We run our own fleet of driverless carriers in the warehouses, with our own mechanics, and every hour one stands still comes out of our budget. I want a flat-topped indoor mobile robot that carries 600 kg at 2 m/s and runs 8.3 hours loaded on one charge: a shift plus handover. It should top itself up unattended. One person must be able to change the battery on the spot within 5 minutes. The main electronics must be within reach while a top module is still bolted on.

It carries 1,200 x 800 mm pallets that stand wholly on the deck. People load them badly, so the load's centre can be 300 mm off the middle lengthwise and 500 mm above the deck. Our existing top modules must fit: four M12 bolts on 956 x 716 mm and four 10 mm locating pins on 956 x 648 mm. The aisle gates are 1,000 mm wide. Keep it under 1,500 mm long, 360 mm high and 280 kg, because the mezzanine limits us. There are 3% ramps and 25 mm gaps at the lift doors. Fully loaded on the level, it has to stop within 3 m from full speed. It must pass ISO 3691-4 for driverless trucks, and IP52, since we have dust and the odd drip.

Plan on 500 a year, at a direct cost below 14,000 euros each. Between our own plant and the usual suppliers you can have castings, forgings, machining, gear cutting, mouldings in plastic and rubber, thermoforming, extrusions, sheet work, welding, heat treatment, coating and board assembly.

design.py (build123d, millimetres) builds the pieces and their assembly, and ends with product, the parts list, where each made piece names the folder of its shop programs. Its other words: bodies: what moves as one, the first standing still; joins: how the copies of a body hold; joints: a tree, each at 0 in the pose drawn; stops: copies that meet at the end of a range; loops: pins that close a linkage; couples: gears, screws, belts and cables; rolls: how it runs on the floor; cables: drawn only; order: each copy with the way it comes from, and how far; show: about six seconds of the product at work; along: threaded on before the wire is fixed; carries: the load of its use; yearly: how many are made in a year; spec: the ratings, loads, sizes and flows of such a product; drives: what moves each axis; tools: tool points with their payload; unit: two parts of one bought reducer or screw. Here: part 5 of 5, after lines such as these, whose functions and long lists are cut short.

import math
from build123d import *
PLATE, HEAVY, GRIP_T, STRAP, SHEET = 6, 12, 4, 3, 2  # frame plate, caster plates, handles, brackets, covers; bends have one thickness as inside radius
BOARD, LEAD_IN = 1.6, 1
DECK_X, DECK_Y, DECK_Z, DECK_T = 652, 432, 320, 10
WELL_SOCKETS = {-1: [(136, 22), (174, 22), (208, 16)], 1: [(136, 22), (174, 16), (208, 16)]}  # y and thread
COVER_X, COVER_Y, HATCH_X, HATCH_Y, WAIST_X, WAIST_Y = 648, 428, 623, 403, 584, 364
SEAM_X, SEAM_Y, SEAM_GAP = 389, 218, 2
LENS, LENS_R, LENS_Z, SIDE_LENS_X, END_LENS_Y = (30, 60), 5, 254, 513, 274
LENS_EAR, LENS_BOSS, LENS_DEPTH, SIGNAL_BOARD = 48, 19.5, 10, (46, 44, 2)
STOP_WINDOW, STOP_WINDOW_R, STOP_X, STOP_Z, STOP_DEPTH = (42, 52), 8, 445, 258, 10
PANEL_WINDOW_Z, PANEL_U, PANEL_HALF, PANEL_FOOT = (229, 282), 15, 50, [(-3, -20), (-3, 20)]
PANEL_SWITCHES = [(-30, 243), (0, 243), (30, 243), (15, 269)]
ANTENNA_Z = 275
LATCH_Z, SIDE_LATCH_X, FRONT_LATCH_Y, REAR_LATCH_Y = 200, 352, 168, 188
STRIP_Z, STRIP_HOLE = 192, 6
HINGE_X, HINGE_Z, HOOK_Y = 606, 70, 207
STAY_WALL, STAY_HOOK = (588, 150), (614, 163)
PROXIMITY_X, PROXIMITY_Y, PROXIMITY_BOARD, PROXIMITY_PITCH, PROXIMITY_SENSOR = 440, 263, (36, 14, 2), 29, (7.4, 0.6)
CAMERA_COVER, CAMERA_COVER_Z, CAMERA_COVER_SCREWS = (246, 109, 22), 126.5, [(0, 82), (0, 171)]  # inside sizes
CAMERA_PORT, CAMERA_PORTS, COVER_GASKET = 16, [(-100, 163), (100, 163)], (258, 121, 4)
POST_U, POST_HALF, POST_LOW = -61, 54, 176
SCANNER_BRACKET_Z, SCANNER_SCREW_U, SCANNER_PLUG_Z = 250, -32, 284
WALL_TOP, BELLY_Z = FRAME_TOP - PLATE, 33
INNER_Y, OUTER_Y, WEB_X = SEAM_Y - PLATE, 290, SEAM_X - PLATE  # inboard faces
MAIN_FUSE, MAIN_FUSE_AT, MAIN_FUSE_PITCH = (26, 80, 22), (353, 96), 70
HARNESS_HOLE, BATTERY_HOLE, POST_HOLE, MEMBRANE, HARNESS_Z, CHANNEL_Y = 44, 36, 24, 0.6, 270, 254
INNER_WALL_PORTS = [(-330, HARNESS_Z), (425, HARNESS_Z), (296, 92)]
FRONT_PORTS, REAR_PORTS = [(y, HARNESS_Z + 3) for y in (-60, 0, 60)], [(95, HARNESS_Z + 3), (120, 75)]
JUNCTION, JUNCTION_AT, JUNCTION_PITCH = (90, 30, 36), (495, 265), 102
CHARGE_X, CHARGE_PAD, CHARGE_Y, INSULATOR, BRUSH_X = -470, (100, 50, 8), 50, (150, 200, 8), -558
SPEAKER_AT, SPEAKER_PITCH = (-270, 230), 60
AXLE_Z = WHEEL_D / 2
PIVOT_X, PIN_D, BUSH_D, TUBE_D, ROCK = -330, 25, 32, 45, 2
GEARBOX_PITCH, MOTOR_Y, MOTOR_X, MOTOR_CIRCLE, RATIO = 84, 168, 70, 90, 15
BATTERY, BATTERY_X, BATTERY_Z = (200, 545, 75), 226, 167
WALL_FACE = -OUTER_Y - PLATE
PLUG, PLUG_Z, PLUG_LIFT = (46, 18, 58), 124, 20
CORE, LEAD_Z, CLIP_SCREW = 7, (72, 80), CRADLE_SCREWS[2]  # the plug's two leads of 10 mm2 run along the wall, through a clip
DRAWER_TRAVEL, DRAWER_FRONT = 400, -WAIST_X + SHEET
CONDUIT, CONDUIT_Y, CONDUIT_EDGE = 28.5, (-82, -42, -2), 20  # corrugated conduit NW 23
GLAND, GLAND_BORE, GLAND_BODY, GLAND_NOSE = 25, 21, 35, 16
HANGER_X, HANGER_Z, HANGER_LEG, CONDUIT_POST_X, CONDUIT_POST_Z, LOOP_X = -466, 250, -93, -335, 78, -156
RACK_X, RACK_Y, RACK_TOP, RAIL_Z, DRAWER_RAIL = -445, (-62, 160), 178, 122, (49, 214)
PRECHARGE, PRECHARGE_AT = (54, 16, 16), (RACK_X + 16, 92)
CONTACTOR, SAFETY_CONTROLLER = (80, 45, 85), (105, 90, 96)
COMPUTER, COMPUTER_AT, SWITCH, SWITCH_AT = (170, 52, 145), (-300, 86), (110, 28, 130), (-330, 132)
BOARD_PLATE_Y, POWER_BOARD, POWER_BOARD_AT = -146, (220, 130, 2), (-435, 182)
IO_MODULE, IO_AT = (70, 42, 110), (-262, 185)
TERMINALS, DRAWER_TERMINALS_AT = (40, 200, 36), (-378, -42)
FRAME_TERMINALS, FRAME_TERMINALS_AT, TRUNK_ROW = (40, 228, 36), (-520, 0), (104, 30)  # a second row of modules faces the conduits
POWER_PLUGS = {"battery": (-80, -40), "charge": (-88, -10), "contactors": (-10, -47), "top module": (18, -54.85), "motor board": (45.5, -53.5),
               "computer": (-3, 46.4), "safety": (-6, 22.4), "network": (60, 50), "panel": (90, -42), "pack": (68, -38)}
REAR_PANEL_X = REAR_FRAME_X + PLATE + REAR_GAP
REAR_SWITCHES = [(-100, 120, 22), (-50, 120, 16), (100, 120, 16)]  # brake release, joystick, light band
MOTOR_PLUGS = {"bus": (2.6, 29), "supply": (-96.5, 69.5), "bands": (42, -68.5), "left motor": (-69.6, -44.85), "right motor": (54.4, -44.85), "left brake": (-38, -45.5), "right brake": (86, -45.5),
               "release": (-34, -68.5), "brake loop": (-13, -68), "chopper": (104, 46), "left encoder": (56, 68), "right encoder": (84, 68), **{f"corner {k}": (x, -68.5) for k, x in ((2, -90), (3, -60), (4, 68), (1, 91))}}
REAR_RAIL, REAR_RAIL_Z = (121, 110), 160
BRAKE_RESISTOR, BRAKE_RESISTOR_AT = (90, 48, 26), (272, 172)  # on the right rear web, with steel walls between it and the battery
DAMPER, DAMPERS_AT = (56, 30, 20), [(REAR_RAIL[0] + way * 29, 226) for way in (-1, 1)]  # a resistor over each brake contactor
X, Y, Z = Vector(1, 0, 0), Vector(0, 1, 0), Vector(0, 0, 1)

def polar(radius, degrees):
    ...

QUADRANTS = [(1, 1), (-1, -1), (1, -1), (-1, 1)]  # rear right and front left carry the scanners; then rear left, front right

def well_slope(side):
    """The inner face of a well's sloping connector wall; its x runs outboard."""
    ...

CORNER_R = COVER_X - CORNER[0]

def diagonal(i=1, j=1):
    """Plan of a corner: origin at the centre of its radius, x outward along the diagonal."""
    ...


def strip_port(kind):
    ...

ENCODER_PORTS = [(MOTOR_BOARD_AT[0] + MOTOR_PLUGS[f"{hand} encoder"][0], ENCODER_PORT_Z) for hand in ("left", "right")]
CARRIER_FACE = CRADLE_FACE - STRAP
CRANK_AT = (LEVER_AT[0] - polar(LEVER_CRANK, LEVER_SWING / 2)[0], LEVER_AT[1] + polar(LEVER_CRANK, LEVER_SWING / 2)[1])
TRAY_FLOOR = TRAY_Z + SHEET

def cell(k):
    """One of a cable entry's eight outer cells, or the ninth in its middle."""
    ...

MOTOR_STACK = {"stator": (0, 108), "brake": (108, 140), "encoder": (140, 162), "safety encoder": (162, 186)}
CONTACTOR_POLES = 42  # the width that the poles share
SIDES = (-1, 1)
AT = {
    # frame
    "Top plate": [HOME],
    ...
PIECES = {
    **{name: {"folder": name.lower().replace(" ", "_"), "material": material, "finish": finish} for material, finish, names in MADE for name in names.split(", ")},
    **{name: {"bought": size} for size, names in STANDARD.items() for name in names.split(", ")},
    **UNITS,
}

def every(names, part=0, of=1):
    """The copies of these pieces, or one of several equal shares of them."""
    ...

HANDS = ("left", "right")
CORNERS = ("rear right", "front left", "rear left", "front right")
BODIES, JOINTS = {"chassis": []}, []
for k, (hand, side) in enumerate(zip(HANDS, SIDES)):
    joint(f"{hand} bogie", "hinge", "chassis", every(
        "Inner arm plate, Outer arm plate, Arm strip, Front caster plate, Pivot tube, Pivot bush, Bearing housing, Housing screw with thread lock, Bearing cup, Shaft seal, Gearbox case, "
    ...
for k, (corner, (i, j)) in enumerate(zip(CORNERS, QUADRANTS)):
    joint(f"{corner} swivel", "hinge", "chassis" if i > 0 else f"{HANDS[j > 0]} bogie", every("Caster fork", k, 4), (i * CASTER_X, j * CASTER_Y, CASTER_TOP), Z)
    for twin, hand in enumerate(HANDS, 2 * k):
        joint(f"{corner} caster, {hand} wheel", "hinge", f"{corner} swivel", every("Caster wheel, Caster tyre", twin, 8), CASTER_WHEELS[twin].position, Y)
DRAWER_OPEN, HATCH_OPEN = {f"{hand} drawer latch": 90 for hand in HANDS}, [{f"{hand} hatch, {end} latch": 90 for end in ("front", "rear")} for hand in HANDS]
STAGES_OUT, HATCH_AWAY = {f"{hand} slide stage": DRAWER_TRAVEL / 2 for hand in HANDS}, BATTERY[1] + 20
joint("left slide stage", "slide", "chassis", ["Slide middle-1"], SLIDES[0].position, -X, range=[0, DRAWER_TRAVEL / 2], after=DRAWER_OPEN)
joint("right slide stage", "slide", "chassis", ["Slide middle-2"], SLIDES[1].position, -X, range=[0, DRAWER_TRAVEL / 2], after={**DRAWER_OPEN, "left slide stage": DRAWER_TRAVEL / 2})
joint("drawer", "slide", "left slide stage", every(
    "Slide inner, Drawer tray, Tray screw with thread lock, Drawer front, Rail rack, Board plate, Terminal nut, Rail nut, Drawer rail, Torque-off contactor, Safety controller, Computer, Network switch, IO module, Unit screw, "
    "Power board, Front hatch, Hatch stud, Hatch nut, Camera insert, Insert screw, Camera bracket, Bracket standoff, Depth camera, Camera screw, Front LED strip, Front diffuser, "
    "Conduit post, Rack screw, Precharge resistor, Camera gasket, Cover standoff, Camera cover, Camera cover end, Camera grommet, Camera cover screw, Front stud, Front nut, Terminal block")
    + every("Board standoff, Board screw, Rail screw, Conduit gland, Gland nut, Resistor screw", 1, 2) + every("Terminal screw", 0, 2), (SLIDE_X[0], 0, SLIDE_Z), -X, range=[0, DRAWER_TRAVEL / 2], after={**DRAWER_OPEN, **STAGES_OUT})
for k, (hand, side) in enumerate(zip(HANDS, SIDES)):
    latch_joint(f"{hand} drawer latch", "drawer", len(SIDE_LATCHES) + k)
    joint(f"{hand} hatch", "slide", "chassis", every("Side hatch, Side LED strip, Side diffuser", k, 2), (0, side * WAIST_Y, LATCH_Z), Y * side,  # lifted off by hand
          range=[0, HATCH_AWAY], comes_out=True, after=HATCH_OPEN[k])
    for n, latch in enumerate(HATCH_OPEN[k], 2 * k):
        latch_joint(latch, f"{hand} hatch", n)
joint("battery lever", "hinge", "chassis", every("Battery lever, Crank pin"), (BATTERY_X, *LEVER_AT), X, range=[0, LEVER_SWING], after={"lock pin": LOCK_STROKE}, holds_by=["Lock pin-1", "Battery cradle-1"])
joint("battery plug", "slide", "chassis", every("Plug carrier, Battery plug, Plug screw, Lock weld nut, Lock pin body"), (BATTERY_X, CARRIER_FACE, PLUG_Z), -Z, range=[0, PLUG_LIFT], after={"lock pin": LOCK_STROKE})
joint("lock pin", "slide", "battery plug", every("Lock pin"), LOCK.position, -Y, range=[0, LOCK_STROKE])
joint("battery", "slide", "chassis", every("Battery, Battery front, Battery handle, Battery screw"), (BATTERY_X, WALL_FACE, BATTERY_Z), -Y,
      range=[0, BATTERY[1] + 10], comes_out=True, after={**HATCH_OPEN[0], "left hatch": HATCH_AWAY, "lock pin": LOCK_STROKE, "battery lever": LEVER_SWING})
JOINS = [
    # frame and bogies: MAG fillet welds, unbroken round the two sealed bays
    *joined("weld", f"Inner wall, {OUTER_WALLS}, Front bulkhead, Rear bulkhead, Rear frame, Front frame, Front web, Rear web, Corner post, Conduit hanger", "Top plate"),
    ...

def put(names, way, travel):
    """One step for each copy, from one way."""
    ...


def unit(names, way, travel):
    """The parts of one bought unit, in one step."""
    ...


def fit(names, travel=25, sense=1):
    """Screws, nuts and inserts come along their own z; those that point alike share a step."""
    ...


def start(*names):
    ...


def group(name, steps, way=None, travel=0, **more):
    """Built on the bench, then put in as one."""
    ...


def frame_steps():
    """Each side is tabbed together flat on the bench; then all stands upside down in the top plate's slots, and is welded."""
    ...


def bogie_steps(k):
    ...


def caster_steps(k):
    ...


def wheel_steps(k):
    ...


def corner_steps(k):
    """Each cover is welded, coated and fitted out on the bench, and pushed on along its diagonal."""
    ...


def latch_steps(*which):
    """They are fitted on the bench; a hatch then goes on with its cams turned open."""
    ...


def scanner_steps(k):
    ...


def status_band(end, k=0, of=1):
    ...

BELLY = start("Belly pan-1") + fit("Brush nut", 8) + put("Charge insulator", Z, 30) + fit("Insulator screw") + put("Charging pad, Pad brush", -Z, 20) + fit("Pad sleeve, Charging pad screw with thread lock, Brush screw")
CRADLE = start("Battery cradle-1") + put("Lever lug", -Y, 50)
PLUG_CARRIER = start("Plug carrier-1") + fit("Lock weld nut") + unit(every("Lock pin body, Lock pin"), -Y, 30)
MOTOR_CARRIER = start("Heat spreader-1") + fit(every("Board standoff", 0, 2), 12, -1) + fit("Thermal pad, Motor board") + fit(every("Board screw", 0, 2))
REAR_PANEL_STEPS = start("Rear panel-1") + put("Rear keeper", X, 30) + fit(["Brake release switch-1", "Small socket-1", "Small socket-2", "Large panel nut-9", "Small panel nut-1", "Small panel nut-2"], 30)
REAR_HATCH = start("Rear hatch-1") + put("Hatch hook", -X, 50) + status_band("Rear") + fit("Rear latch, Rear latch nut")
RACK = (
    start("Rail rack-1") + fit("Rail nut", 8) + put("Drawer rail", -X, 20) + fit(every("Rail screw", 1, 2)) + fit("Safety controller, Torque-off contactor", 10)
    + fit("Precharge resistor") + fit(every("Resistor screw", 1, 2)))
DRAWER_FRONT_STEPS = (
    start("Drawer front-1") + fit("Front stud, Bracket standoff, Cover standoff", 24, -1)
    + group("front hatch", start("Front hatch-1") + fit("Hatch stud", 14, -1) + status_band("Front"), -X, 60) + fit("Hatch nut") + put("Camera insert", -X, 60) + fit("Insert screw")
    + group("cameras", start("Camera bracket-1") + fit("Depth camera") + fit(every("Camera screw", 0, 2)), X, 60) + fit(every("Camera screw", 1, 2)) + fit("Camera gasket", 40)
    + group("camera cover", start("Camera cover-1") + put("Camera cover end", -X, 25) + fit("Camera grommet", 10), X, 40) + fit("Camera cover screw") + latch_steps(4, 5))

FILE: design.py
DRAWER = (
    start("Drawer tray-1") + put("Board plate, Conduit post", Z, 240) + fit("Terminal nut", 8) + fit(every("Board standoff", 1, 2), 24, -1)
    + fit(every("Conduit gland, Gland nut", 1, 2), 20) + put("Terminal block", Z, 200) + fit(every("Terminal screw", 0, 2))
    + fit(["Power board-1", "IO module-1"]) + fit(every("Board screw", 1, 2)) + group("rack", RACK, Z, 240) + fit("Rack screw")
    + put(["Computer-1", "Network switch-1"], Z, 200) + fit("Unit screw") + group("drawer front", DRAWER_FRONT_STEPS, -X, 60) + fit("Front nut"))
DECK = (
    start("Deck-1") + put("Side rim, End rim, Rim corner, Mirrored rim corner", -Z, 40) + fit("Rim screw")
    + group("left well", start("Left well box-1") + fit(["Large socket-1", "Large socket-2", "Small socket-3", "Large panel nut-10", "Large panel nut-11", "Small panel nut-3"], 30), -Z, 60)
    + group("right well", start("Right well box-1") + fit(["Large socket-3", "Small socket-4", "Auxiliary stop plug-1", "Large panel nut-12", "Small panel nut-4", "Small panel nut-5"], 30), -Z, 60)
    + fit("Well box screw") + put("Deck pad", Z, 10))

ORDER = [
    *group("frame", frame_steps()), *fit("Cable entry, Encoder grommet, Grommet, Battery grommet, Post grommet", 15), *fit("Bogie buffer"), *fit("Deck dowel"),
    *[{"put": [copy], "path": [[0, 0, -80], [240, 0, 0]] if i > 0 else [[20, 48 * j, -10], [0, 0, -270]]} for copy, (i, j) in zip(every("Junction box"), QUADRANTS)], *fit("Junction screw", 180),
    *fit("Brake resistor", 40), *fit(every("Resistor screw", 0, 2), 40),
    *bogie_steps(0), *bogie_steps(1), *caster_steps(0), *caster_steps(2), *wheel_steps(0), *wheel_steps(1),
    *fit(every("Conduit gland, Gland nut", 0, 2), 20), *fit("Frame terminal block", 70), *fit(every("Terminal screw", 1, 2)),
    *group("cradle", CRADLE, -Y, 600), *fit("Cradle screw, Lead clip, Clip screw"), *fit("Main fuse, Fuse screw, Speaker, Speaker screw"),
    *group("motor carrier", MOTOR_CARRIER, X, 260), *fit("Spreader screw"),
    *put("Damping resistor", X, 260), *fit("Damping resistor screw"), *put("Rear rail", X, 260), *fit(every("Rail screw", 0, 2)), *put("Brake contactor", X, 260),
    *put("Rear gasket", X, 100), *group("rear panel", REAR_PANEL_STEPS, X, 120), *fit("Rear panel screw"),
    *scanner_steps(0), *scanner_steps(1),
    *fit(["Antenna-2"]), {"put": ["Small panel nut-7"], "path": [[-15, 15, 0], [-100, -100, 0]]},
    *[step for k in (0, 1) for step in put(every("Slide spacer", k, 2), Y * -SIDES[k], 40) + unit(every("Slide outer, Slide middle, Slide inner", k, 2), Y * -SIDES[k], 40)], *fit("Slide screw", 40),
    *fit("Front gasket", 60),
    *[step for k in range(4) for step in corner_steps(k)],
    *group("drawer", DRAWER, -X, 500), *fit("Tray screw with thread lock"),  # its screws are driven with the slides run out
    *group("belly", BELLY, -Z, 60), *fit("Belly screw with thread lock"),  # once the harness is laid
    *group("deck", DECK, Z, 90), *fit("Deck seal, Deck screw with thread lock"),
    *[step for k in (0, 1) for step in group(f"{HANDS[k]} well cover", start(f"Well cover-{k + 1}") + put(every("Well gasket, Well spacer", k, 2), -Z, 10), Z, 20)], *fit("Well cover screw"),
    *group("battery", start("Battery front-1") + put("Battery handle", -Y, 20) + put("Battery", Y, 40) + fit("Battery screw"), -Y, 600),
    *group("plug carrier", PLUG_CARRIER, -Y, 60), *fit("Guide screw"),
    {"put": ["Battery plug-1"], "path": [[0, 0, -PLUG_LIFT], [0, -120, 0]]}, *fit("Plug screw"), *put("Battery lever", -Y, 70), *fit("Lever pin, Crank pin", 15),
    *[step for k in (0, 1) for step in group(f"{HANDS[k]} hatch", start(f"Side hatch-{k + 1}") + status_band("Side", k, 2) + latch_steps(2 * k, 2 * k + 1), Y * SIDES[k], 120)],
    *fit("Hinge pin"), *group("rear hatch", REAR_HATCH, turn={"at": [HINGE_X, 0, HINGE_Z], "axis": [0, 1, 0], "angle": 20}, path=[[4.4, 0, 12], [80, 0, 0]]),
]

# ---------------------------------------------------------------- cables

BLACK, GREY, RED, ORANGE, GREEN, YELLOW, BLUE = (f"{colour} rubber" for colour in ("black", "grey", "red", "orange", "green", "yellow", "blue"))


def cable(d, finish, *way):
    """Runs from corner to corner, with bends of 3.3 diameters; a body's name hands the corners after it to that body, and a fourth number is a wider bend's radius."""
    corners, radii, body = [], [], "chassis"
    for item in way:
        if isinstance(item, str):
            body = item
        else:
            corners.append((body, Vector(*tuple(item)[:3])))
            radii.append((*item, 3.3 * d)[3])
    heads = [(b - a).normalized() for (_, a), (_, b) in zip(corners, corners[1:])]
    through = [(*corners[0], heads[0])]
    for (body, corner), radius, come, go in zip(corners[1:], radii[1:], heads, heads[1:]):
        half = math.radians(come.get_angle(go)) / 2
        leg, crown = radius * math.tan(half), radius / math.cos(half) - radius
        middle = [(body, corner + (go - come).normalized() * crown, (come + go).normalized())] if half > 0.5 else []
        through += [(body, corner - come * leg, come), *middle, (body, corner + go * leg, go)] if leg > 1 else [(body, corner, (come + go).normalized())]
    through.append((*corners[-1], heads[-1]))
    return {"d": d, "finish": finish, "through": [[body, [round(v, 2) for v in point], [round(v, 4) for v in head]] for body, point, head in through]}


def plug(board, name, reach):
    """The last two corners of a cable that comes straight onto a plug."""
    place, at = AT[f"{board} board"][0], {"Motor": MOTOR_PLUGS, "Power": POWER_PLUGS}[board][name]
    return [(place * Pos(*at, BOARD + height)).position for height in (reach, 0)]


def down_to(name, reach, z):
    """Along the rear compartment's ceiling, and down to a plug of the motor board."""
    before, end = plug("Motor", name, reach)
    return [(before.X, before.Y, z), before, end]


def lane(port, k):
    """The middle of one cell of a cable entry, along its wall and in z."""
    u, z = cell(k)
    return port[0] + u, port[1] + z


FRAME_FACE, FRAME_END = FRAME_TERMINALS_AT[0] + FRAME_TERMINALS[0] / 2, FRAME_TERMINALS[1] / 2 - 14
DRAWER_BLOCK_TOP, SIDE_PORT, REAR_SIDE_PORT, BATTERY_PORT = TRAY_FLOOR + TERMINALS[2], *INNER_WALL_PORTS


def forward(side, k, x):
    """From a corner at x through the front bulkhead, and over the conduits to the frame's connector block."""
    y, z = lane(FRONT_PORTS[side + 1], k)
    high = 286 + 0.8 * cell(k)[1]
    return [(x, y, z), (-160, y, z), (-225, y, high), (FRAME_FACE, y, high)]


def inboard(side, y, k):
    """From a side channel through one cell in the inner wall to an end of the frame's connector block."""
    x, z = lane(SIDE_PORT, k)
    row, end_x = 176 - cell(k)[0] * 0.7, FRAME_TERMINALS_AT[0] + cell(k)[0]
    return [(x, side * y, z), (x, side * row, z), (end_x, side * (row - 26), z + 13), (end_x, side * FRAME_END, z + 13)]


def into_rear(side, y, k):
    """From a side channel through one cell in the inner wall into the rear compartment."""
    x, z = lane(REAR_SIDE_PORT, k)
    return [(x, side * y, z), (x, side * 175, z)]


def corner_cables(k):
    """Each corner's devices meet in its junction box; one loom goes on to the light controller, one to the safety controller."""
    (i, j), (box_x, box_y), (length, width, height) = QUADRANTS[k], JUNCTION_AT, JUNCTION
    near, far, flank, under, board_top = box_x - length / 2, box_x + length / 2, box_y + width / 2, WALL_TOP - height, LENS_Z + SIGNAL_BOARD[1] / 2
    here = lambda *corners: [(i * x, j * y, z) for x, y, z in corners]
    slant = lambda u, v, z: diagonal(i, j).from_local_coords((u, v, z))
    lens = LENS_DEPTH + BOARD / 2
    sensor = lambda n: [(AT["Proximity board"][2 * k + n] * Pos(0, -PROXIMITY_BOARD[1] / 2 - run, BOARD + 1)).position for run in (0, 6)]
    rise = lambda n: [*sensor(n), sensor(n)[1] + Z * 60]
    cables = [
        cable(5, YELLOW, *here((STOP_X, COVER_Y - STOP_DEPTH - 41, STOP_Z), (STOP_X, 350, STOP_Z), (460, 310, 280), (460, flank, 280))),
        cable(3, GREY, *here((SIDE_LENS_X, COVER_Y - lens, board_top), (SIDE_LENS_X, COVER_Y - lens, 293), (SIDE_LENS_X, 395, 293), (456, 380, 293), (456, flank, 293))),
        cable(3, GREY, *here((COVER_X - lens, END_LENS_Y, board_top), (COVER_X - lens, END_LENS_Y, 293), (600, box_y, 290), (far, box_y, 290))),
        cable(3, GREY, *rise(0), *here((430, 390, 140), (425, 340, 180), (425, 340, 230), (470, box_y + 8, 240), (470, box_y + 8, under))),
        cable(3, GREY, *rise(1), *here((617, 234, 170), (565, 236, 170), (565, 236, 240), (520, box_y, 240), (520, box_y, under))),
    ]
    if i > 0:
        cables += [cable(7, GREY, *here((near, 254, 284)), *into_rear(j, 254, 2), *down_to(f"corner {k + 1}", 95, 284)),
                   cable(7, YELLOW, *here((near, 263, 280)), *inboard(j, 263, 1))]
    else:
        cables += [cable(7, GREY, *here((near, 268, 272)), *into_rear(j, 268, 8), *down_to(f"corner {k + 1}", 118, 270)),
                   cable(7, YELLOW, *here((near, 254, 280)), *inboard(j, 254, 3))]
    if k < 2:
        y, place = (264, 7) if i > 0 else (243, 5)
        cables += [cable(6, BLACK, slant(-52, -4, SCANNER_PLUG_Z), slant(-92, -4, SCANNER_PLUG_Z), *here((524, flank, SCANNER_PLUG_Z))),
                   cable(5, BLUE, slant(-52, 4, SCANNER_PLUG_Z), slant(-86, 4, SCANNER_PLUG_Z), *here((490, 296, 255), (430, y, 260)), *inboard(j, y, place))]
    if CORNERS[k] == "rear left":
        for n, ((v, z), back) in enumerate(zip(PANEL_SWITCHES, (30, 30, 30, 20))):
            way_v, way_z = (-5, 0, 5, 0)[n], SCANNER_PLUG_Z + (0, -5, 0, 5)[n]
            out = slant(-90, way_v, way_z)
            cables.append(cable(3, BLACK, slant(PANEL_U - back, v, z), slant(PANEL_U - back - 16, v, z), slant(-46, way_v, way_z), out, (out.X, j * flank, way_z)))
        cables += [cable(4, BLACK, *here((near, 253, 276), (400, 253, 276), (300, 255, 270)), *inboard(j, 255, 0)),
                   cable(3, BLACK, slant(POST_U - 16, 0, LATCH_Z), slant(-105, 0, LATCH_Z), *here((440, 264, 260)), *inboard(j, 264, 7))]
    if CORNERS[k] == "front right":
        cables.append(cable(3, BLACK, slant(CORNER_R - 16, 0, ANTENNA_Z), slant(20, 0, ANTENNA_Z), slant(-30, 0, SCANNER_PLUG_Z), slant(-85, 0, SCANNER_PLUG_Z),
                            *here((500, 290, 255), (430, 244, 260)), *inboard(j, 244, 5)))
    return cables


def brake_pole(side):
    """The y of one of a brake contactor's middle poles."""
    return REAR_RAIL[0] + side * (23 - CONTACTOR_POLES / 8)


def drive_cables(k):
    """They leave each motor on its inboard side; the straight run to the rear bulkhead takes up the bogie's rocking."""
    side, hand, low, encoder = SIDES[k], HANDS[k], REAR_PORTS[1], ENCODER_PORTS[k]
    start = lambda part, radius, y, z=AXLE_Z: [f"{hand} bogie", (MOTOR_X + sum(MOTOR_STACK[part]) / 2, side * (MOTOR_Y - radius), AXLE_Z), (MOTOR_X + sum(MOTOR_STACK[part]) / 2, side * y, z), "chassis"]
    contactor_y, (foot, head) = brake_pole(side), [REAR_RAIL_Z + way * (CONTACTOR[2] / 2 - 8) for way in (-1, 1)]
    phases, brake, damper_y = lane(low, 2 - 2 * side), lane(low, 6 + side), contactor_y + side * CONTACTOR_POLES / 4
    return [
        cable(8, ORANGE, *start("stator", 38, 55), (310, phases[0] - 60, phases[1]), (345, *phases), (422, *phases), (422, contactor_y, foot - 16), (422, contactor_y, foot)),
        cable(7, ORANGE, (SEAM_X + CONTACTOR[0] - 16, contactor_y, foot), (515 + 9 * side, contactor_y, foot + 5 + 5 * side), *plug("Motor", f"{hand} motor", 70 - 10 * side)),
        cable(4, ORANGE, (SEAM_X + DAMPER[2], damper_y, DAMPERS_AT[k][1]), (425, damper_y, DAMPERS_AT[k][1]), (425, damper_y, head)),
        cable(4, BLACK, *start("brake", 38, 85), (310, brake[0] - 45, 56), (355, *brake), (448 + 4 * side, *brake), (448 + 4 * side, plug("Motor", f"{hand} brake", 0)[0].Y + 20, brake[1]), *plug("Motor", f"{hand} brake", 45)),
        cable(5, GREEN, *start("encoder", 28, 105), (350, encoder[0], 125), (350, *encoder), (plug("Motor", f"{hand} encoder", 30)[0].X, *encoder), *plug("Motor", f"{hand} encoder", 30)),
        cable(5, YELLOW, *start("safety encoder", 28, 115), (180, side * 70, 145), (60, side * 70, 145), *forward(side, 2 - 2 * side, 40)),
    ]


def well_cables(k):
    side, cables = SIDES[k], []
    for n, (y, _) in enumerate(WELL_SOCKETS[side]):
        back, place = well_slope(side), 2 + side * (1 - n)
        ahead = forward(side, place, -75 + 20 * n)
        cables.append(cable(5, (BLUE, GREY, BLACK)[n], back.from_local_coords((y, 0, -20)), back.from_local_coords((y, 0, -50 - 8 * n)), (*ahead[0][:2], 220 - 10 * n), *ahead))
    return cables


def rearward(k, *rest):
    """From the frame's connector block along the middle of the ceiling to the rear compartment."""
    y, z = lane(REAR_PORTS[0], k)
    return [*forward(0, k, -80)[::-1], (330, y, z), *[(item, y, z) if isinstance(item, int) else item for item in rest]]


def plug_lead(way):
    """From the battery plug along the wall, through the clip, to the fuse holder."""
    x, y, z = BATTERY_X + way * 9, CARRIER_FACE - PLUG[1] / 2, LEAD_Z[way > 0]
    return ["battery plug", (x, y, PLUG_Z), (x, y, z), "chassis", (CLIP_SCREW[0] - 8, y, z), (MAIN_FUSE_AT[0] - MAIN_FUSE[0] / 2, y, z)]


def battery_run(dx, dz, lay, k):
    """Through both left walls, and along the belly pan to the front bulkhead."""
    x, z = BATTERY_PORT[0] + dx, BATTERY_PORT[1] + dz
    return [(x, -190, z), (x, -140, FLOOR_RUN), (x, lay - 20, FLOOR_RUN), (lay - 100, lay - 20, FLOOR_RUN), *forward(-1, k, lay - 100)]


def fused_lead(way):
    """From the fuse holder's front, round into the wall."""
    dx, dz, stud, out = (7, 1, 0, -344) if way > 0 else (-2, 8, 18, -352)
    return [*[(MAIN_FUSE_AT[0], y, MAIN_FUSE_AT[1] + stud) for y in (WALL_FACE - MAIN_FUSE[2], out)], (BATTERY_PORT[0] + dx, out, BATTERY_PORT[1] + dz), *battery_run(dx, dz, 4 + 5 * way, 6.5 + way / 2)]


def in_drawer(d, finish, *corners):
    return cable(d, finish, "drawer", *corners)


def from_block(x, y, z):
    return [(x, y, DRAWER_BLOCK_TOP), (x, y, z)]


def switch_port(k, z):
    x = SWITCH_AT[0] + 18 * (k - 2)
    return [(x, SWITCH_AT[1], TRAY_FLOOR + SWITCH[2] - 10), (x, SWITCH_AT[1], z)]


def computer_port(x, z):
    return [(x, COMPUTER_AT[1] + 12, z), (x, COMPUTER_AT[1] + 12, TRAY_FLOOR + COMPUTER[2])]


def precharge_lead(way):
    return [(PRECHARGE_AT[0], PRECHARGE_AT[1] + way * reach, RACK_TOP + 10) for reach in (PRECHARGE[0] / 2 - 11, PRECHARGE[0] / 2 + 3)]


def controller_port(x, y, z):
    return [(x, y, z), (x, y, RAIL_Z + SAFETY_CONTROLLER[2] / 2)]


def camera_port(side):
    """From a camera's back through the grommet behind it."""
    y, z = CAMERA_PORTS[side > 0]
    return [(AT["Depth camera"][side < 0] * Pos(side * 8, 38, 0)).position, (DRAWER_FRONT + CAMERA_COVER[2] - 4, y, z), (-540, y, z)]


def loop(y, out=0):
    """The loop that rolls as the drawer comes out; out is a cable's place in its conduit, away from the loop's centre."""
    radius = (HANGER_Z - CONDUIT_POST_Z) / 2 + out - 0.2
    return ["left slide stage", (LOOP_X + out, y, HANGER_Z + out, radius), (LOOP_X + out, y, CONDUIT_POST_Z - out, radius), "drawer"]


def trunks(y, ring, middle=()):
    """The cables of one conduit, side by side round its bore, from block to block."""
    girth = sum(d for d, _ in ring)
    places = [polar((GLAND_BORE - d) / 2 - 0.3, 360 * (sum(before for before, _ in ring[:k]) + d / 2) / girth) for k, (d, _) in enumerate(ring)]
    return [cable(d, colour, (FRAME_FACE, y + across_y, HANGER_Z + out), *loop(y + across_y, out), (DRAWER_TERMINALS_AT[0] + TERMINALS[0] / 2, y + across_y, CONDUIT_POST_Z - out))
            for (d, colour), (across_y, out) in zip([*ring, *middle], [*places, (0, 0)])]


IO_FACE, CONTACTOR_TOP, CONTACTOR_STEP = BOARD_PLATE_Y + IO_MODULE[1], RAIL_Z + CONTACTOR[2] / 2 - 8, RACK_X - CONTACTOR[0] + 16
SIDE_STRIP_X, FRONT_STRIP_Y, REAR_STRIP_Y = (abs(strip_port(kind)[0]) for kind in ("side", "front", "rear"))

FITTING_BACK, FLOOR_RUN, RESISTOR_FACE = REAR_PANEL_X + SHEET - 20, BELLY_Z + SHEET + 5, SEAM_X + BRAKE_RESISTOR[2]

# Supply rails
#   48 V (39 to 54.6): battery, 35 A lasting and 70 A for 10 s; a 50 A fuse beside its plug, then 10 mm2 to the shunt on the power board.
#   The heavy plugs are latched and take 50 A a contact; no two of different duty on a board are alike.
#   Charge: from the pads through two transistors back to back, which are off until the power board's controller asks and the pack's own contact allows it.
#   The dock, which can give 40 A, is set to 35. The controller reads the pack's temperature and alarms by CAN, and ends the charge at an alarm, when full, or above 35 A at the shunt.
#   48 V motor bus: through one pole of both torque-off contactors in series to the motor board; 17 A rated, 50 A for 2 s; 10 mm2. The first contactor closes
#   0.3 s before the second, and charges the bus with 2.5 A through the resistor across the second. Above 56 V the chopper turns braking power, up to 950 W, into the brake resistor.
#   48 V top module: 10 A fuse, then a second pole of both torque-off contactors, to the left well: it is dead after a stop and when the robot is off.
#   3.3 V standby, 0.5 A fuse: the power board's controller, which starts the next three rails at the power button or the brake release. Only the battery lever cuts all.
#   48 V logic: 3 A fuse and a high-side switch, with CAN to the motor board. There the motor bus backs it up, through a 2 A fuse and a diode.
#   24 V computer, 2.5 A, from the power board: computer (and by USB both cameras), network switch, I/O module.
#   24 V safety, 2.5 A, from the power board: safety controller, scanners, contactor coils, stop buttons, panel lamps.
#   24 V auxiliary, 2 A, from the motor board: status bands, signal lights; from it 12 V for gates, 5 V for encoders and Hall sensors, 3.3 V for proximity boards.
#   24 V brakes, 0.8 A: from the auxiliary rail round the yellow brake loop, through both relay outputs of the safety controller in series.
# Drivers and inputs
#   Motors: one bridge each on the motor board (10 A rated, 30 A peak), by the orange cables; these pass the brake contactors, whose NO poles
#   part a motor from its bridge while the NC poles close it through its damping resistor (11 N m at the wheel from full speed).
#   Brakes: the brake loop on their plus side, and a low-side switch each on the motor board; a 37 V clamp on each coil lets it close in about 20 ms.
#   Encoders and Hall sensors: motor board, by the green cables. The Hall sensors let a motor take up the load before its brake opens.
#   Safety encoders, scanners, the four stop buttons, the auxiliary stop and the brake release: safety controller, by the yellow cables.
#   Mode key (two channels: automatic, locked, manual), Resume button and the brake resistor's thermal cut-out: safety controller, by the rear corners' yellow looms.
#   Power and Stop buttons, lamps, and spare contacts of Resume and the key: power board, by the black panel cable.
#   A stop is of category 1. The safety controller takes the run line away, and the motor board slows down at 1 m/s2: 2 m from full speed, with 36 N m a wheel
#   loaded and 10 empty, under the tyres' grip of 72 and 28. At standstill, or after 2.2 s, the safety controller opens the brake loop and drops all four contactors,
#   whatever the motor board and the brake release do. Only if the speed leaves the ramp, or the supply fails, do brakes and damping stop the robot, with 48 + 11 N m a wheel.
#   After a stop button, a turn of the key or power-up it waits for Resume. The cut-out drops the contactors at once; so does the motor board's ready line, if the chopper sticks.
#   Brake release: it bridges the two low-side switches. The safety controller then keeps the torque-off contactors open and, while no stop button is pressed
#   and the wheels stay under 0.5 m/s, closes the brake loop and picks up the brake contactors, which lifts the damping: the robot can be pushed, and can't drive.
#   Scanner data: the computer's second and third Ethernet ports, by blue cables. Speaker, joystick and antennas: computer. There is no fan.
#   Signal lights and proximity boards: the motor board's light controller, by the grey looms.
CABLES = [
    *[cable(CORE, colour, *run(way)) for run in (plug_lead, fused_lead) for way, colour in ((1, RED), (-1, BLACK))],
    cable(4, BLUE, "battery plug", (BATTERY_X, CARRIER_FACE - 15, PLUG_Z), (BATTERY_X, CARRIER_FACE - 15, 90), "chassis", (BATTERY_PORT[0] - 10, CARRIER_FACE - 15, 90), *battery_run(-10, -2, -10, 5)),
    *[cable(7, colour, (CHARGE_X + 35, side * CHARGE_Y, 47), (-400, side * CHARGE_Y, 47), (-280, y, 47), (-147, y, 47), (-147, y, 285), (FRAME_FACE, y, 285)) for side, y, colour in ((-1, 25, RED), (1, 35, BLACK))],
    cable(7, RED, *rearward(1, 445, *[corner + Y * 5 for corner in plug("Motor", "bus", 60)])),
    cable(7, BLACK, *rearward(0, 458, *[corner - Y * 5 for corner in plug("Motor", "bus", 75)])),
    cable(6, BLUE, *rearward(3, 450, *plug("Motor", "supply", 45))),
    cable(4, GREY, *rearward(4, 440, *plug("Motor", "bands", 30))),
    cable(4, BLUE, *rearward(2, 531, (524, REAR_SWITCHES[1][0], REAR_SWITCHES[1][1]), (FITTING_BACK, *REAR_SWITCHES[1][:2]))),
    *[cable(4, YELLOW, *rearward(6 + side, 422, (422, brake_pole(side), 225), (422, brake_pole(side), REAR_RAIL_Z + CONTACTOR[2] / 2 - 8))) for side in SIDES],
    cable(4, BLACK, (FITTING_BACK, *REAR_SWITCHES[0][:2]), (500, *REAR_SWITCHES[0][:2]), *plug("Motor", "release", 35)),
    cable(4, YELLOW, *rearward(8, 510, (510, REAR_SWITCHES[0][0], REAR_SWITCHES[0][1] + 6), (FITTING_BACK, REAR_SWITCHES[0][0], REAR_SWITCHES[0][1] + 6))),
    cable(4, YELLOW, *rearward(6, 485, *plug("Motor", "brake loop", 86))),
    # the brake resistor and its thermal cut-out
    cable(6, ORANGE, (RESISTOR_FACE, 244, BRAKE_RESISTOR_AT[1]), (lane(REAR_SIDE_PORT, 0)[0], 244, BRAKE_RESISTOR_AT[1]), *into_rear(1, 244, 0), (438, 140, 228), (438, 95, 214), *plug("Motor", "chopper", 40)),
    cable(3, YELLOW, (RESISTOR_FACE, 258, BRAKE_RESISTOR_AT[1]), (486, 258, BRAKE_RESISTOR_AT[1]), (486, 258, WALL_TOP - JUNCTION[2])),
    # the rear hatch's two stays
    *[cable(2, "stainless steel", *[(x, side * y, z) for x, y, z in ((STAY_WALL[0], INNER_Y + 3, STAY_WALL[1]), (STAY_WALL[0], 198, STAY_WALL[1]), (STAY_WALL[0] + 6, 198, 128), (STAY_HOOK[0], 198, 134),
                                                                    (STAY_HOOK[0], 198, STAY_HOOK[1]), (STAY_HOOK[0], HOOK_Y, STAY_HOOK[1]))]) for side in SIDES],
    *[each_cable for k in range(4) for each_cable in corner_cables(k)],
    *[each_cable for k in (0, 1) for each_cable in drive_cables(k) + well_cables(k)],
    cable(4, BLACK, (SPEAKER_AT[0], OUTER_Y + PLATE, SPEAKER_AT[1]), (SPEAKER_AT[0], 246, SPEAKER_AT[1]), (-285, 246, HARNESS_Z), *inboard(1, 246, 0)),
    # status bands; each lead has a slack loop and a plug that is parted once its hatch is off, and neither is drawn
    cable(4, GREY, (-SIDE_STRIP_X, -WAIST_Y, STRIP_Z), (-SIDE_STRIP_X, -325, STRIP_Z), (-325, -325, 254), (-325, -256, 254), *into_rear(-1, 256, 6), *down_to("bands", 125, 256)),
    cable(4, GREY, (SIDE_STRIP_X, WAIST_Y, STRIP_Z), (SIDE_STRIP_X, 270, STRIP_Z), (SIDE_STRIP_X + 20, 254, 256), *into_rear(1, 254, 6), *down_to("bands", 80, 256)),
    cable(4, GREY, (FITTING_BACK, *REAR_SWITCHES[2][:2]), (520, *REAR_SWITCHES[2][:2]), *plug("Motor", "bands", 50)),
    cable(3, GREY, (FITTING_BACK + 32, *REAR_SWITCHES[2][:2]), (600, *REAR_SWITCHES[2][:2]), (568, REAR_STRIP_Y, 150), (568, REAR_STRIP_Y, STRIP_Z), (WAIST_X, REAR_STRIP_Y, STRIP_Z)),
    # three corrugated conduits follow the drawer; they carry themselves and are gripped at both ends. Their cables fill 43, 46 and 43 % of the bores of 23
    *[cable(CONDUIT, BLACK, (HANGER_X + PLATE + 3, y, HANGER_Z), *loop(y), (CONDUIT_POST_X + STRAP + 3, y, CONDUIT_POST_Z)) for y in CONDUIT_Y],
    # power: battery plus, common minus, charge, motor bus, and the top module's pair
    *trunks(CONDUIT_Y[0], [(CORE, RED), (CORE, BLACK), (4, RED), (CORE, RED), (CORE, ORANGE), (4, BLACK)]),
    # safety, 75 screened cores: stop buttons 16, scanners 16, encoders 12, auxiliary stop and safety 10, brake contactors 8, key and Resume 5, brake loop 4, release 2, cut-out 2
    *trunks(CONDUIT_Y[1], [(9, YELLOW)] * 3),
    # data: three Ethernet lines, three coax, top module I/O, speaker with joystick, panel, pack and front band, round the logic supply with CAN
    *trunks(CONDUIT_Y[2], [(5, BLUE), (3, BLACK)] * 3 + [(5, GREY), (4, BLACK), (5, BLACK), (4, BLUE), (3, GREY)], [(6, BLUE)]),
    # in the drawer; what crosses the conduits stays below their hanger
    in_drawer(7, RED, *from_block(-377, -34, 140), *[corner - X * 10 for corner in plug("Power", "battery", 44)]),
    in_drawer(7, BLACK, *from_block(-366, -34, 140), *[corner + X * 10 for corner in plug("Power", "battery", 36)]),
    in_drawer(7, RED, *from_block(-366, -15, 172), *[corner - X * 10 for corner in plug("Power", "charge", 44)]),
    in_drawer(7, RED, *plug("Power", "contactors", 45)[::-1], (-470, -75, 195), (-478, 72, 195), (-478, 72, CONTACTOR_TOP)),
    in_drawer(7, RED, (CONTACTOR_STEP, 72, 88), (-536, 72, 88), (-536, 119, 88), (CONTACTOR_STEP, 119, 88)),
    in_drawer(7, RED, *from_block(-388, 30, 205), (-478, 118, 205), (-478, 118, CONTACTOR_TOP)),
    in_drawer(3, RED, *precharge_lead(-1), (-455, 62, 190), (-484, 112, 190), (-484, 116, CONTACTOR_TOP)),
    in_drawer(3, RED, *precharge_lead(1), (PRECHARGE_AT[0], 172, 186), (-470, 172, 150), (-526, 172, 94), (-526, 114, 94), (CONTACTOR_STEP, 114, 94)),
    in_drawer(4, RED, *[corner - X * 3 for corner in plug("Power", "top module", 40)[::-1]], (-486, -70, 186), (-482, 58, 186), (-482, 58, CONTACTOR_TOP)),
    in_drawer(4, RED, (CONTACTOR_STEP, 58, 88), (-546, 58, 88), (-546, 132, 88), (CONTACTOR_STEP, 132, 88)),
    in_drawer(4, RED, *from_block(-394, 24, 214), (-478, 132, 214), (-478, 132, CONTACTOR_TOP)),
    in_drawer(4, BLACK, *from_block(-390, -80, 120), *[corner + X * 3 for corner in plug("Power", "top module", 32)]),
    in_drawer(6, BLUE, *from_block(-380, -70, 140), *plug("Power", "motor board", 55)),
    in_drawer(4, BLACK, *from_block(-390, -92, 110), (-440, -92, 105), *plug("Power", "panel", 30)),
    in_drawer(4, BLUE, *from_block(-393, -108, 110), (-440, -100, 112), *plug("Power", "pack", 24)),
    in_drawer(5, BLACK, *plug("Power", "computer", 20)[::-1], (-412, -96, 219), (-404, 28, 219), (-396, 54, 256), *computer_port(-375, 256)),
    in_drawer(4, BLACK, *plug("Power", "computer", 24)[::-1], (-428, -92, 216), (-420, 28, 216), (-416, 56, 262), (SWITCH_AT[0] - 50, SWITCH_AT[1], 262), (SWITCH_AT[0] - 50, SWITCH_AT[1], TRAY_FLOOR + SWITCH[2])),
    in_drawer(4, BLACK, *plug("Power", "computer", 28)[::-1], (-320, -110, 215), (IO_AT[0] - IO_MODULE[0] / 2, -112, 215)),
    in_drawer(5, YELLOW, *plug("Power", "safety", 50)[::-1], *controller_port(-465, -30, 204)),
    *[in_drawer(9, YELLOW, *from_block(-392, y, 201), *controller_port(-460, y, 201)) for y in (-18, -7, 4)],
    *[in_drawer(3, YELLOW, *controller_port(x, 38, z)[::-1], (-478, y, z), (-478, y, CONTACTOR_TOP)) for x, y, z in ((-462, 86, 183), (-496, 104, 183))],
    in_drawer(5, BLUE, *switch_port(0, 222), *controller_port(-530, 15, 222)),
    in_drawer(5, BLUE, *switch_port(1, 246), (-470, 70, 246), (-506, 30, 221), (-506, -50, 221), (-495, -84, 216), *plug("Power", "network", 24)),
    in_drawer(5, BLUE, *switch_port(2, 215), (-345, 45, 215), *from_block(-366, 35, 170)[::-1]),
    in_drawer(5, BLUE, *switch_port(3, 225), *computer_port(-280, 225)),
    in_drawer(5, BLUE, *switch_port(4, 240), (IO_AT[0], -20, 205), (IO_AT[0], IO_FACE, 205)),
    in_drawer(5, GREY, *from_block(-366, -100, 115), (IO_AT[0] - 15, -80, 115), (IO_AT[0] - 15, -80, 160), (IO_AT[0] - 15, IO_FACE, 160)),
    in_drawer(5, BLACK, *from_block(-383, 38, 232), *computer_port(-358, 232)),
    *[in_drawer(5, BLUE, *from_block(-375, y, z), *computer_port(x, z)) for x, y, z in ((-310, 39, 226), (-295, 30, 221))],
    *[in_drawer(3, BLACK, *from_block(-362, 22 - 5 * k, 214), *computer_port(-260 + 12 * k, 214)) for k in range(3)],
    *[in_drawer(4, BLACK, *camera_port(side), (-535, side * 80, 205), (-420, 70 + 6 * side, 236), *computer_port(-330 - 8 * side, 236)) for side in SIDES],
    in_drawer(3, GREY, (-WAIST_X, FRONT_STRIP_Y, STRIP_Z), (-410, FRONT_STRIP_Y - 8, STRIP_Z), (-394, 50, STRIP_Z), *from_block(-394, 40, 150)[::-1]),
]

product = {
    "name": "Autonomous mobile robot, 600 kg flat deck",
    "yearly": 500,
    "pieces": PIECES,
    "bodies": BODIES,
    "joins": JOINS,
    "joints": JOINTS,
    "stops": [{"joint": f"{hand} bogie", "at": way * ROCK, "between": [f"Arm strip-{k + 1}", f"Bogie buffer-{2 * k + (1 if way > 0 else 2)}"]} for k, hand in enumerate(HANDS) for way in (-1, 1)],
    "loops": [{"between": ["battery plug", "battery lever"], "type": "slot", "at": [BATTERY_X, *CRANK_AT], "axis": [1, 0, 0], "along": [0, 1, 0]}],
    "couples": [{"follows": f"{hand} rotor", "drive": f"{hand} wheel", "ratio": RATIO * side, "between": [f"Gearbox input-{k + 1}", f"Gearbox output-{k + 1}"], "unit": True}
                for k, (hand, side) in enumerate(zip(HANDS, SIDES))],
    # 1.27 N m x 15 x 0.95 rated, three times that at peak; 191 rpm is 2 m/s
    "drives": [{"joint": f"{hand} wheel", "by": [f"Motor stator-{k + 1}", f"Motor rotor-{k + 1}"], "rated": 18, "peak": 54, "speed": 1146, "brake": True} for k, hand in enumerate(HANDS)],
    "tools": [{"on": "Deck-1", "at": [0, 0, DECK_Z], "payload_kg": 600}],
    "rolls": {"along": [-1, 0, 0], "wheels": [[f"{hand} wheel", f"Tread-{k + 1}"] for k, hand in enumerate(HANDS)]
              + [[f"{corner} caster, {hand} wheel", f"Caster tyre-{twin + 1}"] for k, corner in enumerate(CORNERS) for twin, hand in enumerate(HANDS, 2 * k)]},
    "carries": [{"on": every("Deck pad"), "newtons": 5900}],
    "cables": CABLES,
    "order": ORDER,
    "show": [
        {"light": True, "seconds": 0.3},
        {"move": {"roll": 700}, "seconds": 1.4},
        {"move": {f"{corner} swivel": 180 for corner in CORNERS}, "seconds": 0.4},
        {"move": {"roll": 0}, "seconds": 1.4},
        {"move": {f"{corner} swivel": 0 for corner in CORNERS}, "seconds": 0.4},
        {"move": DRAWER_OPEN, "seconds": 0.3},
        {"move": {**STAGES_OUT, "drawer": DRAWER_TRAVEL / 2}, "seconds": 1.2},
        {"move": dict.fromkeys([*STAGES_OUT, "drawer"], 0), "seconds": 1},
    ],
    # IP52: the two bays are welded shut on top; wells, drawer, cameras and rear panel have gaskets, each cable a membrane, and the boards are lacquered; a bead of sealant closes the belly pan's seams and is not drawn
    "spec": {"size": [1350, 910, 322], "grams": 240000, "volts": 48, "watts": 195, "run_hours": 8.3, "ip": 52},
}
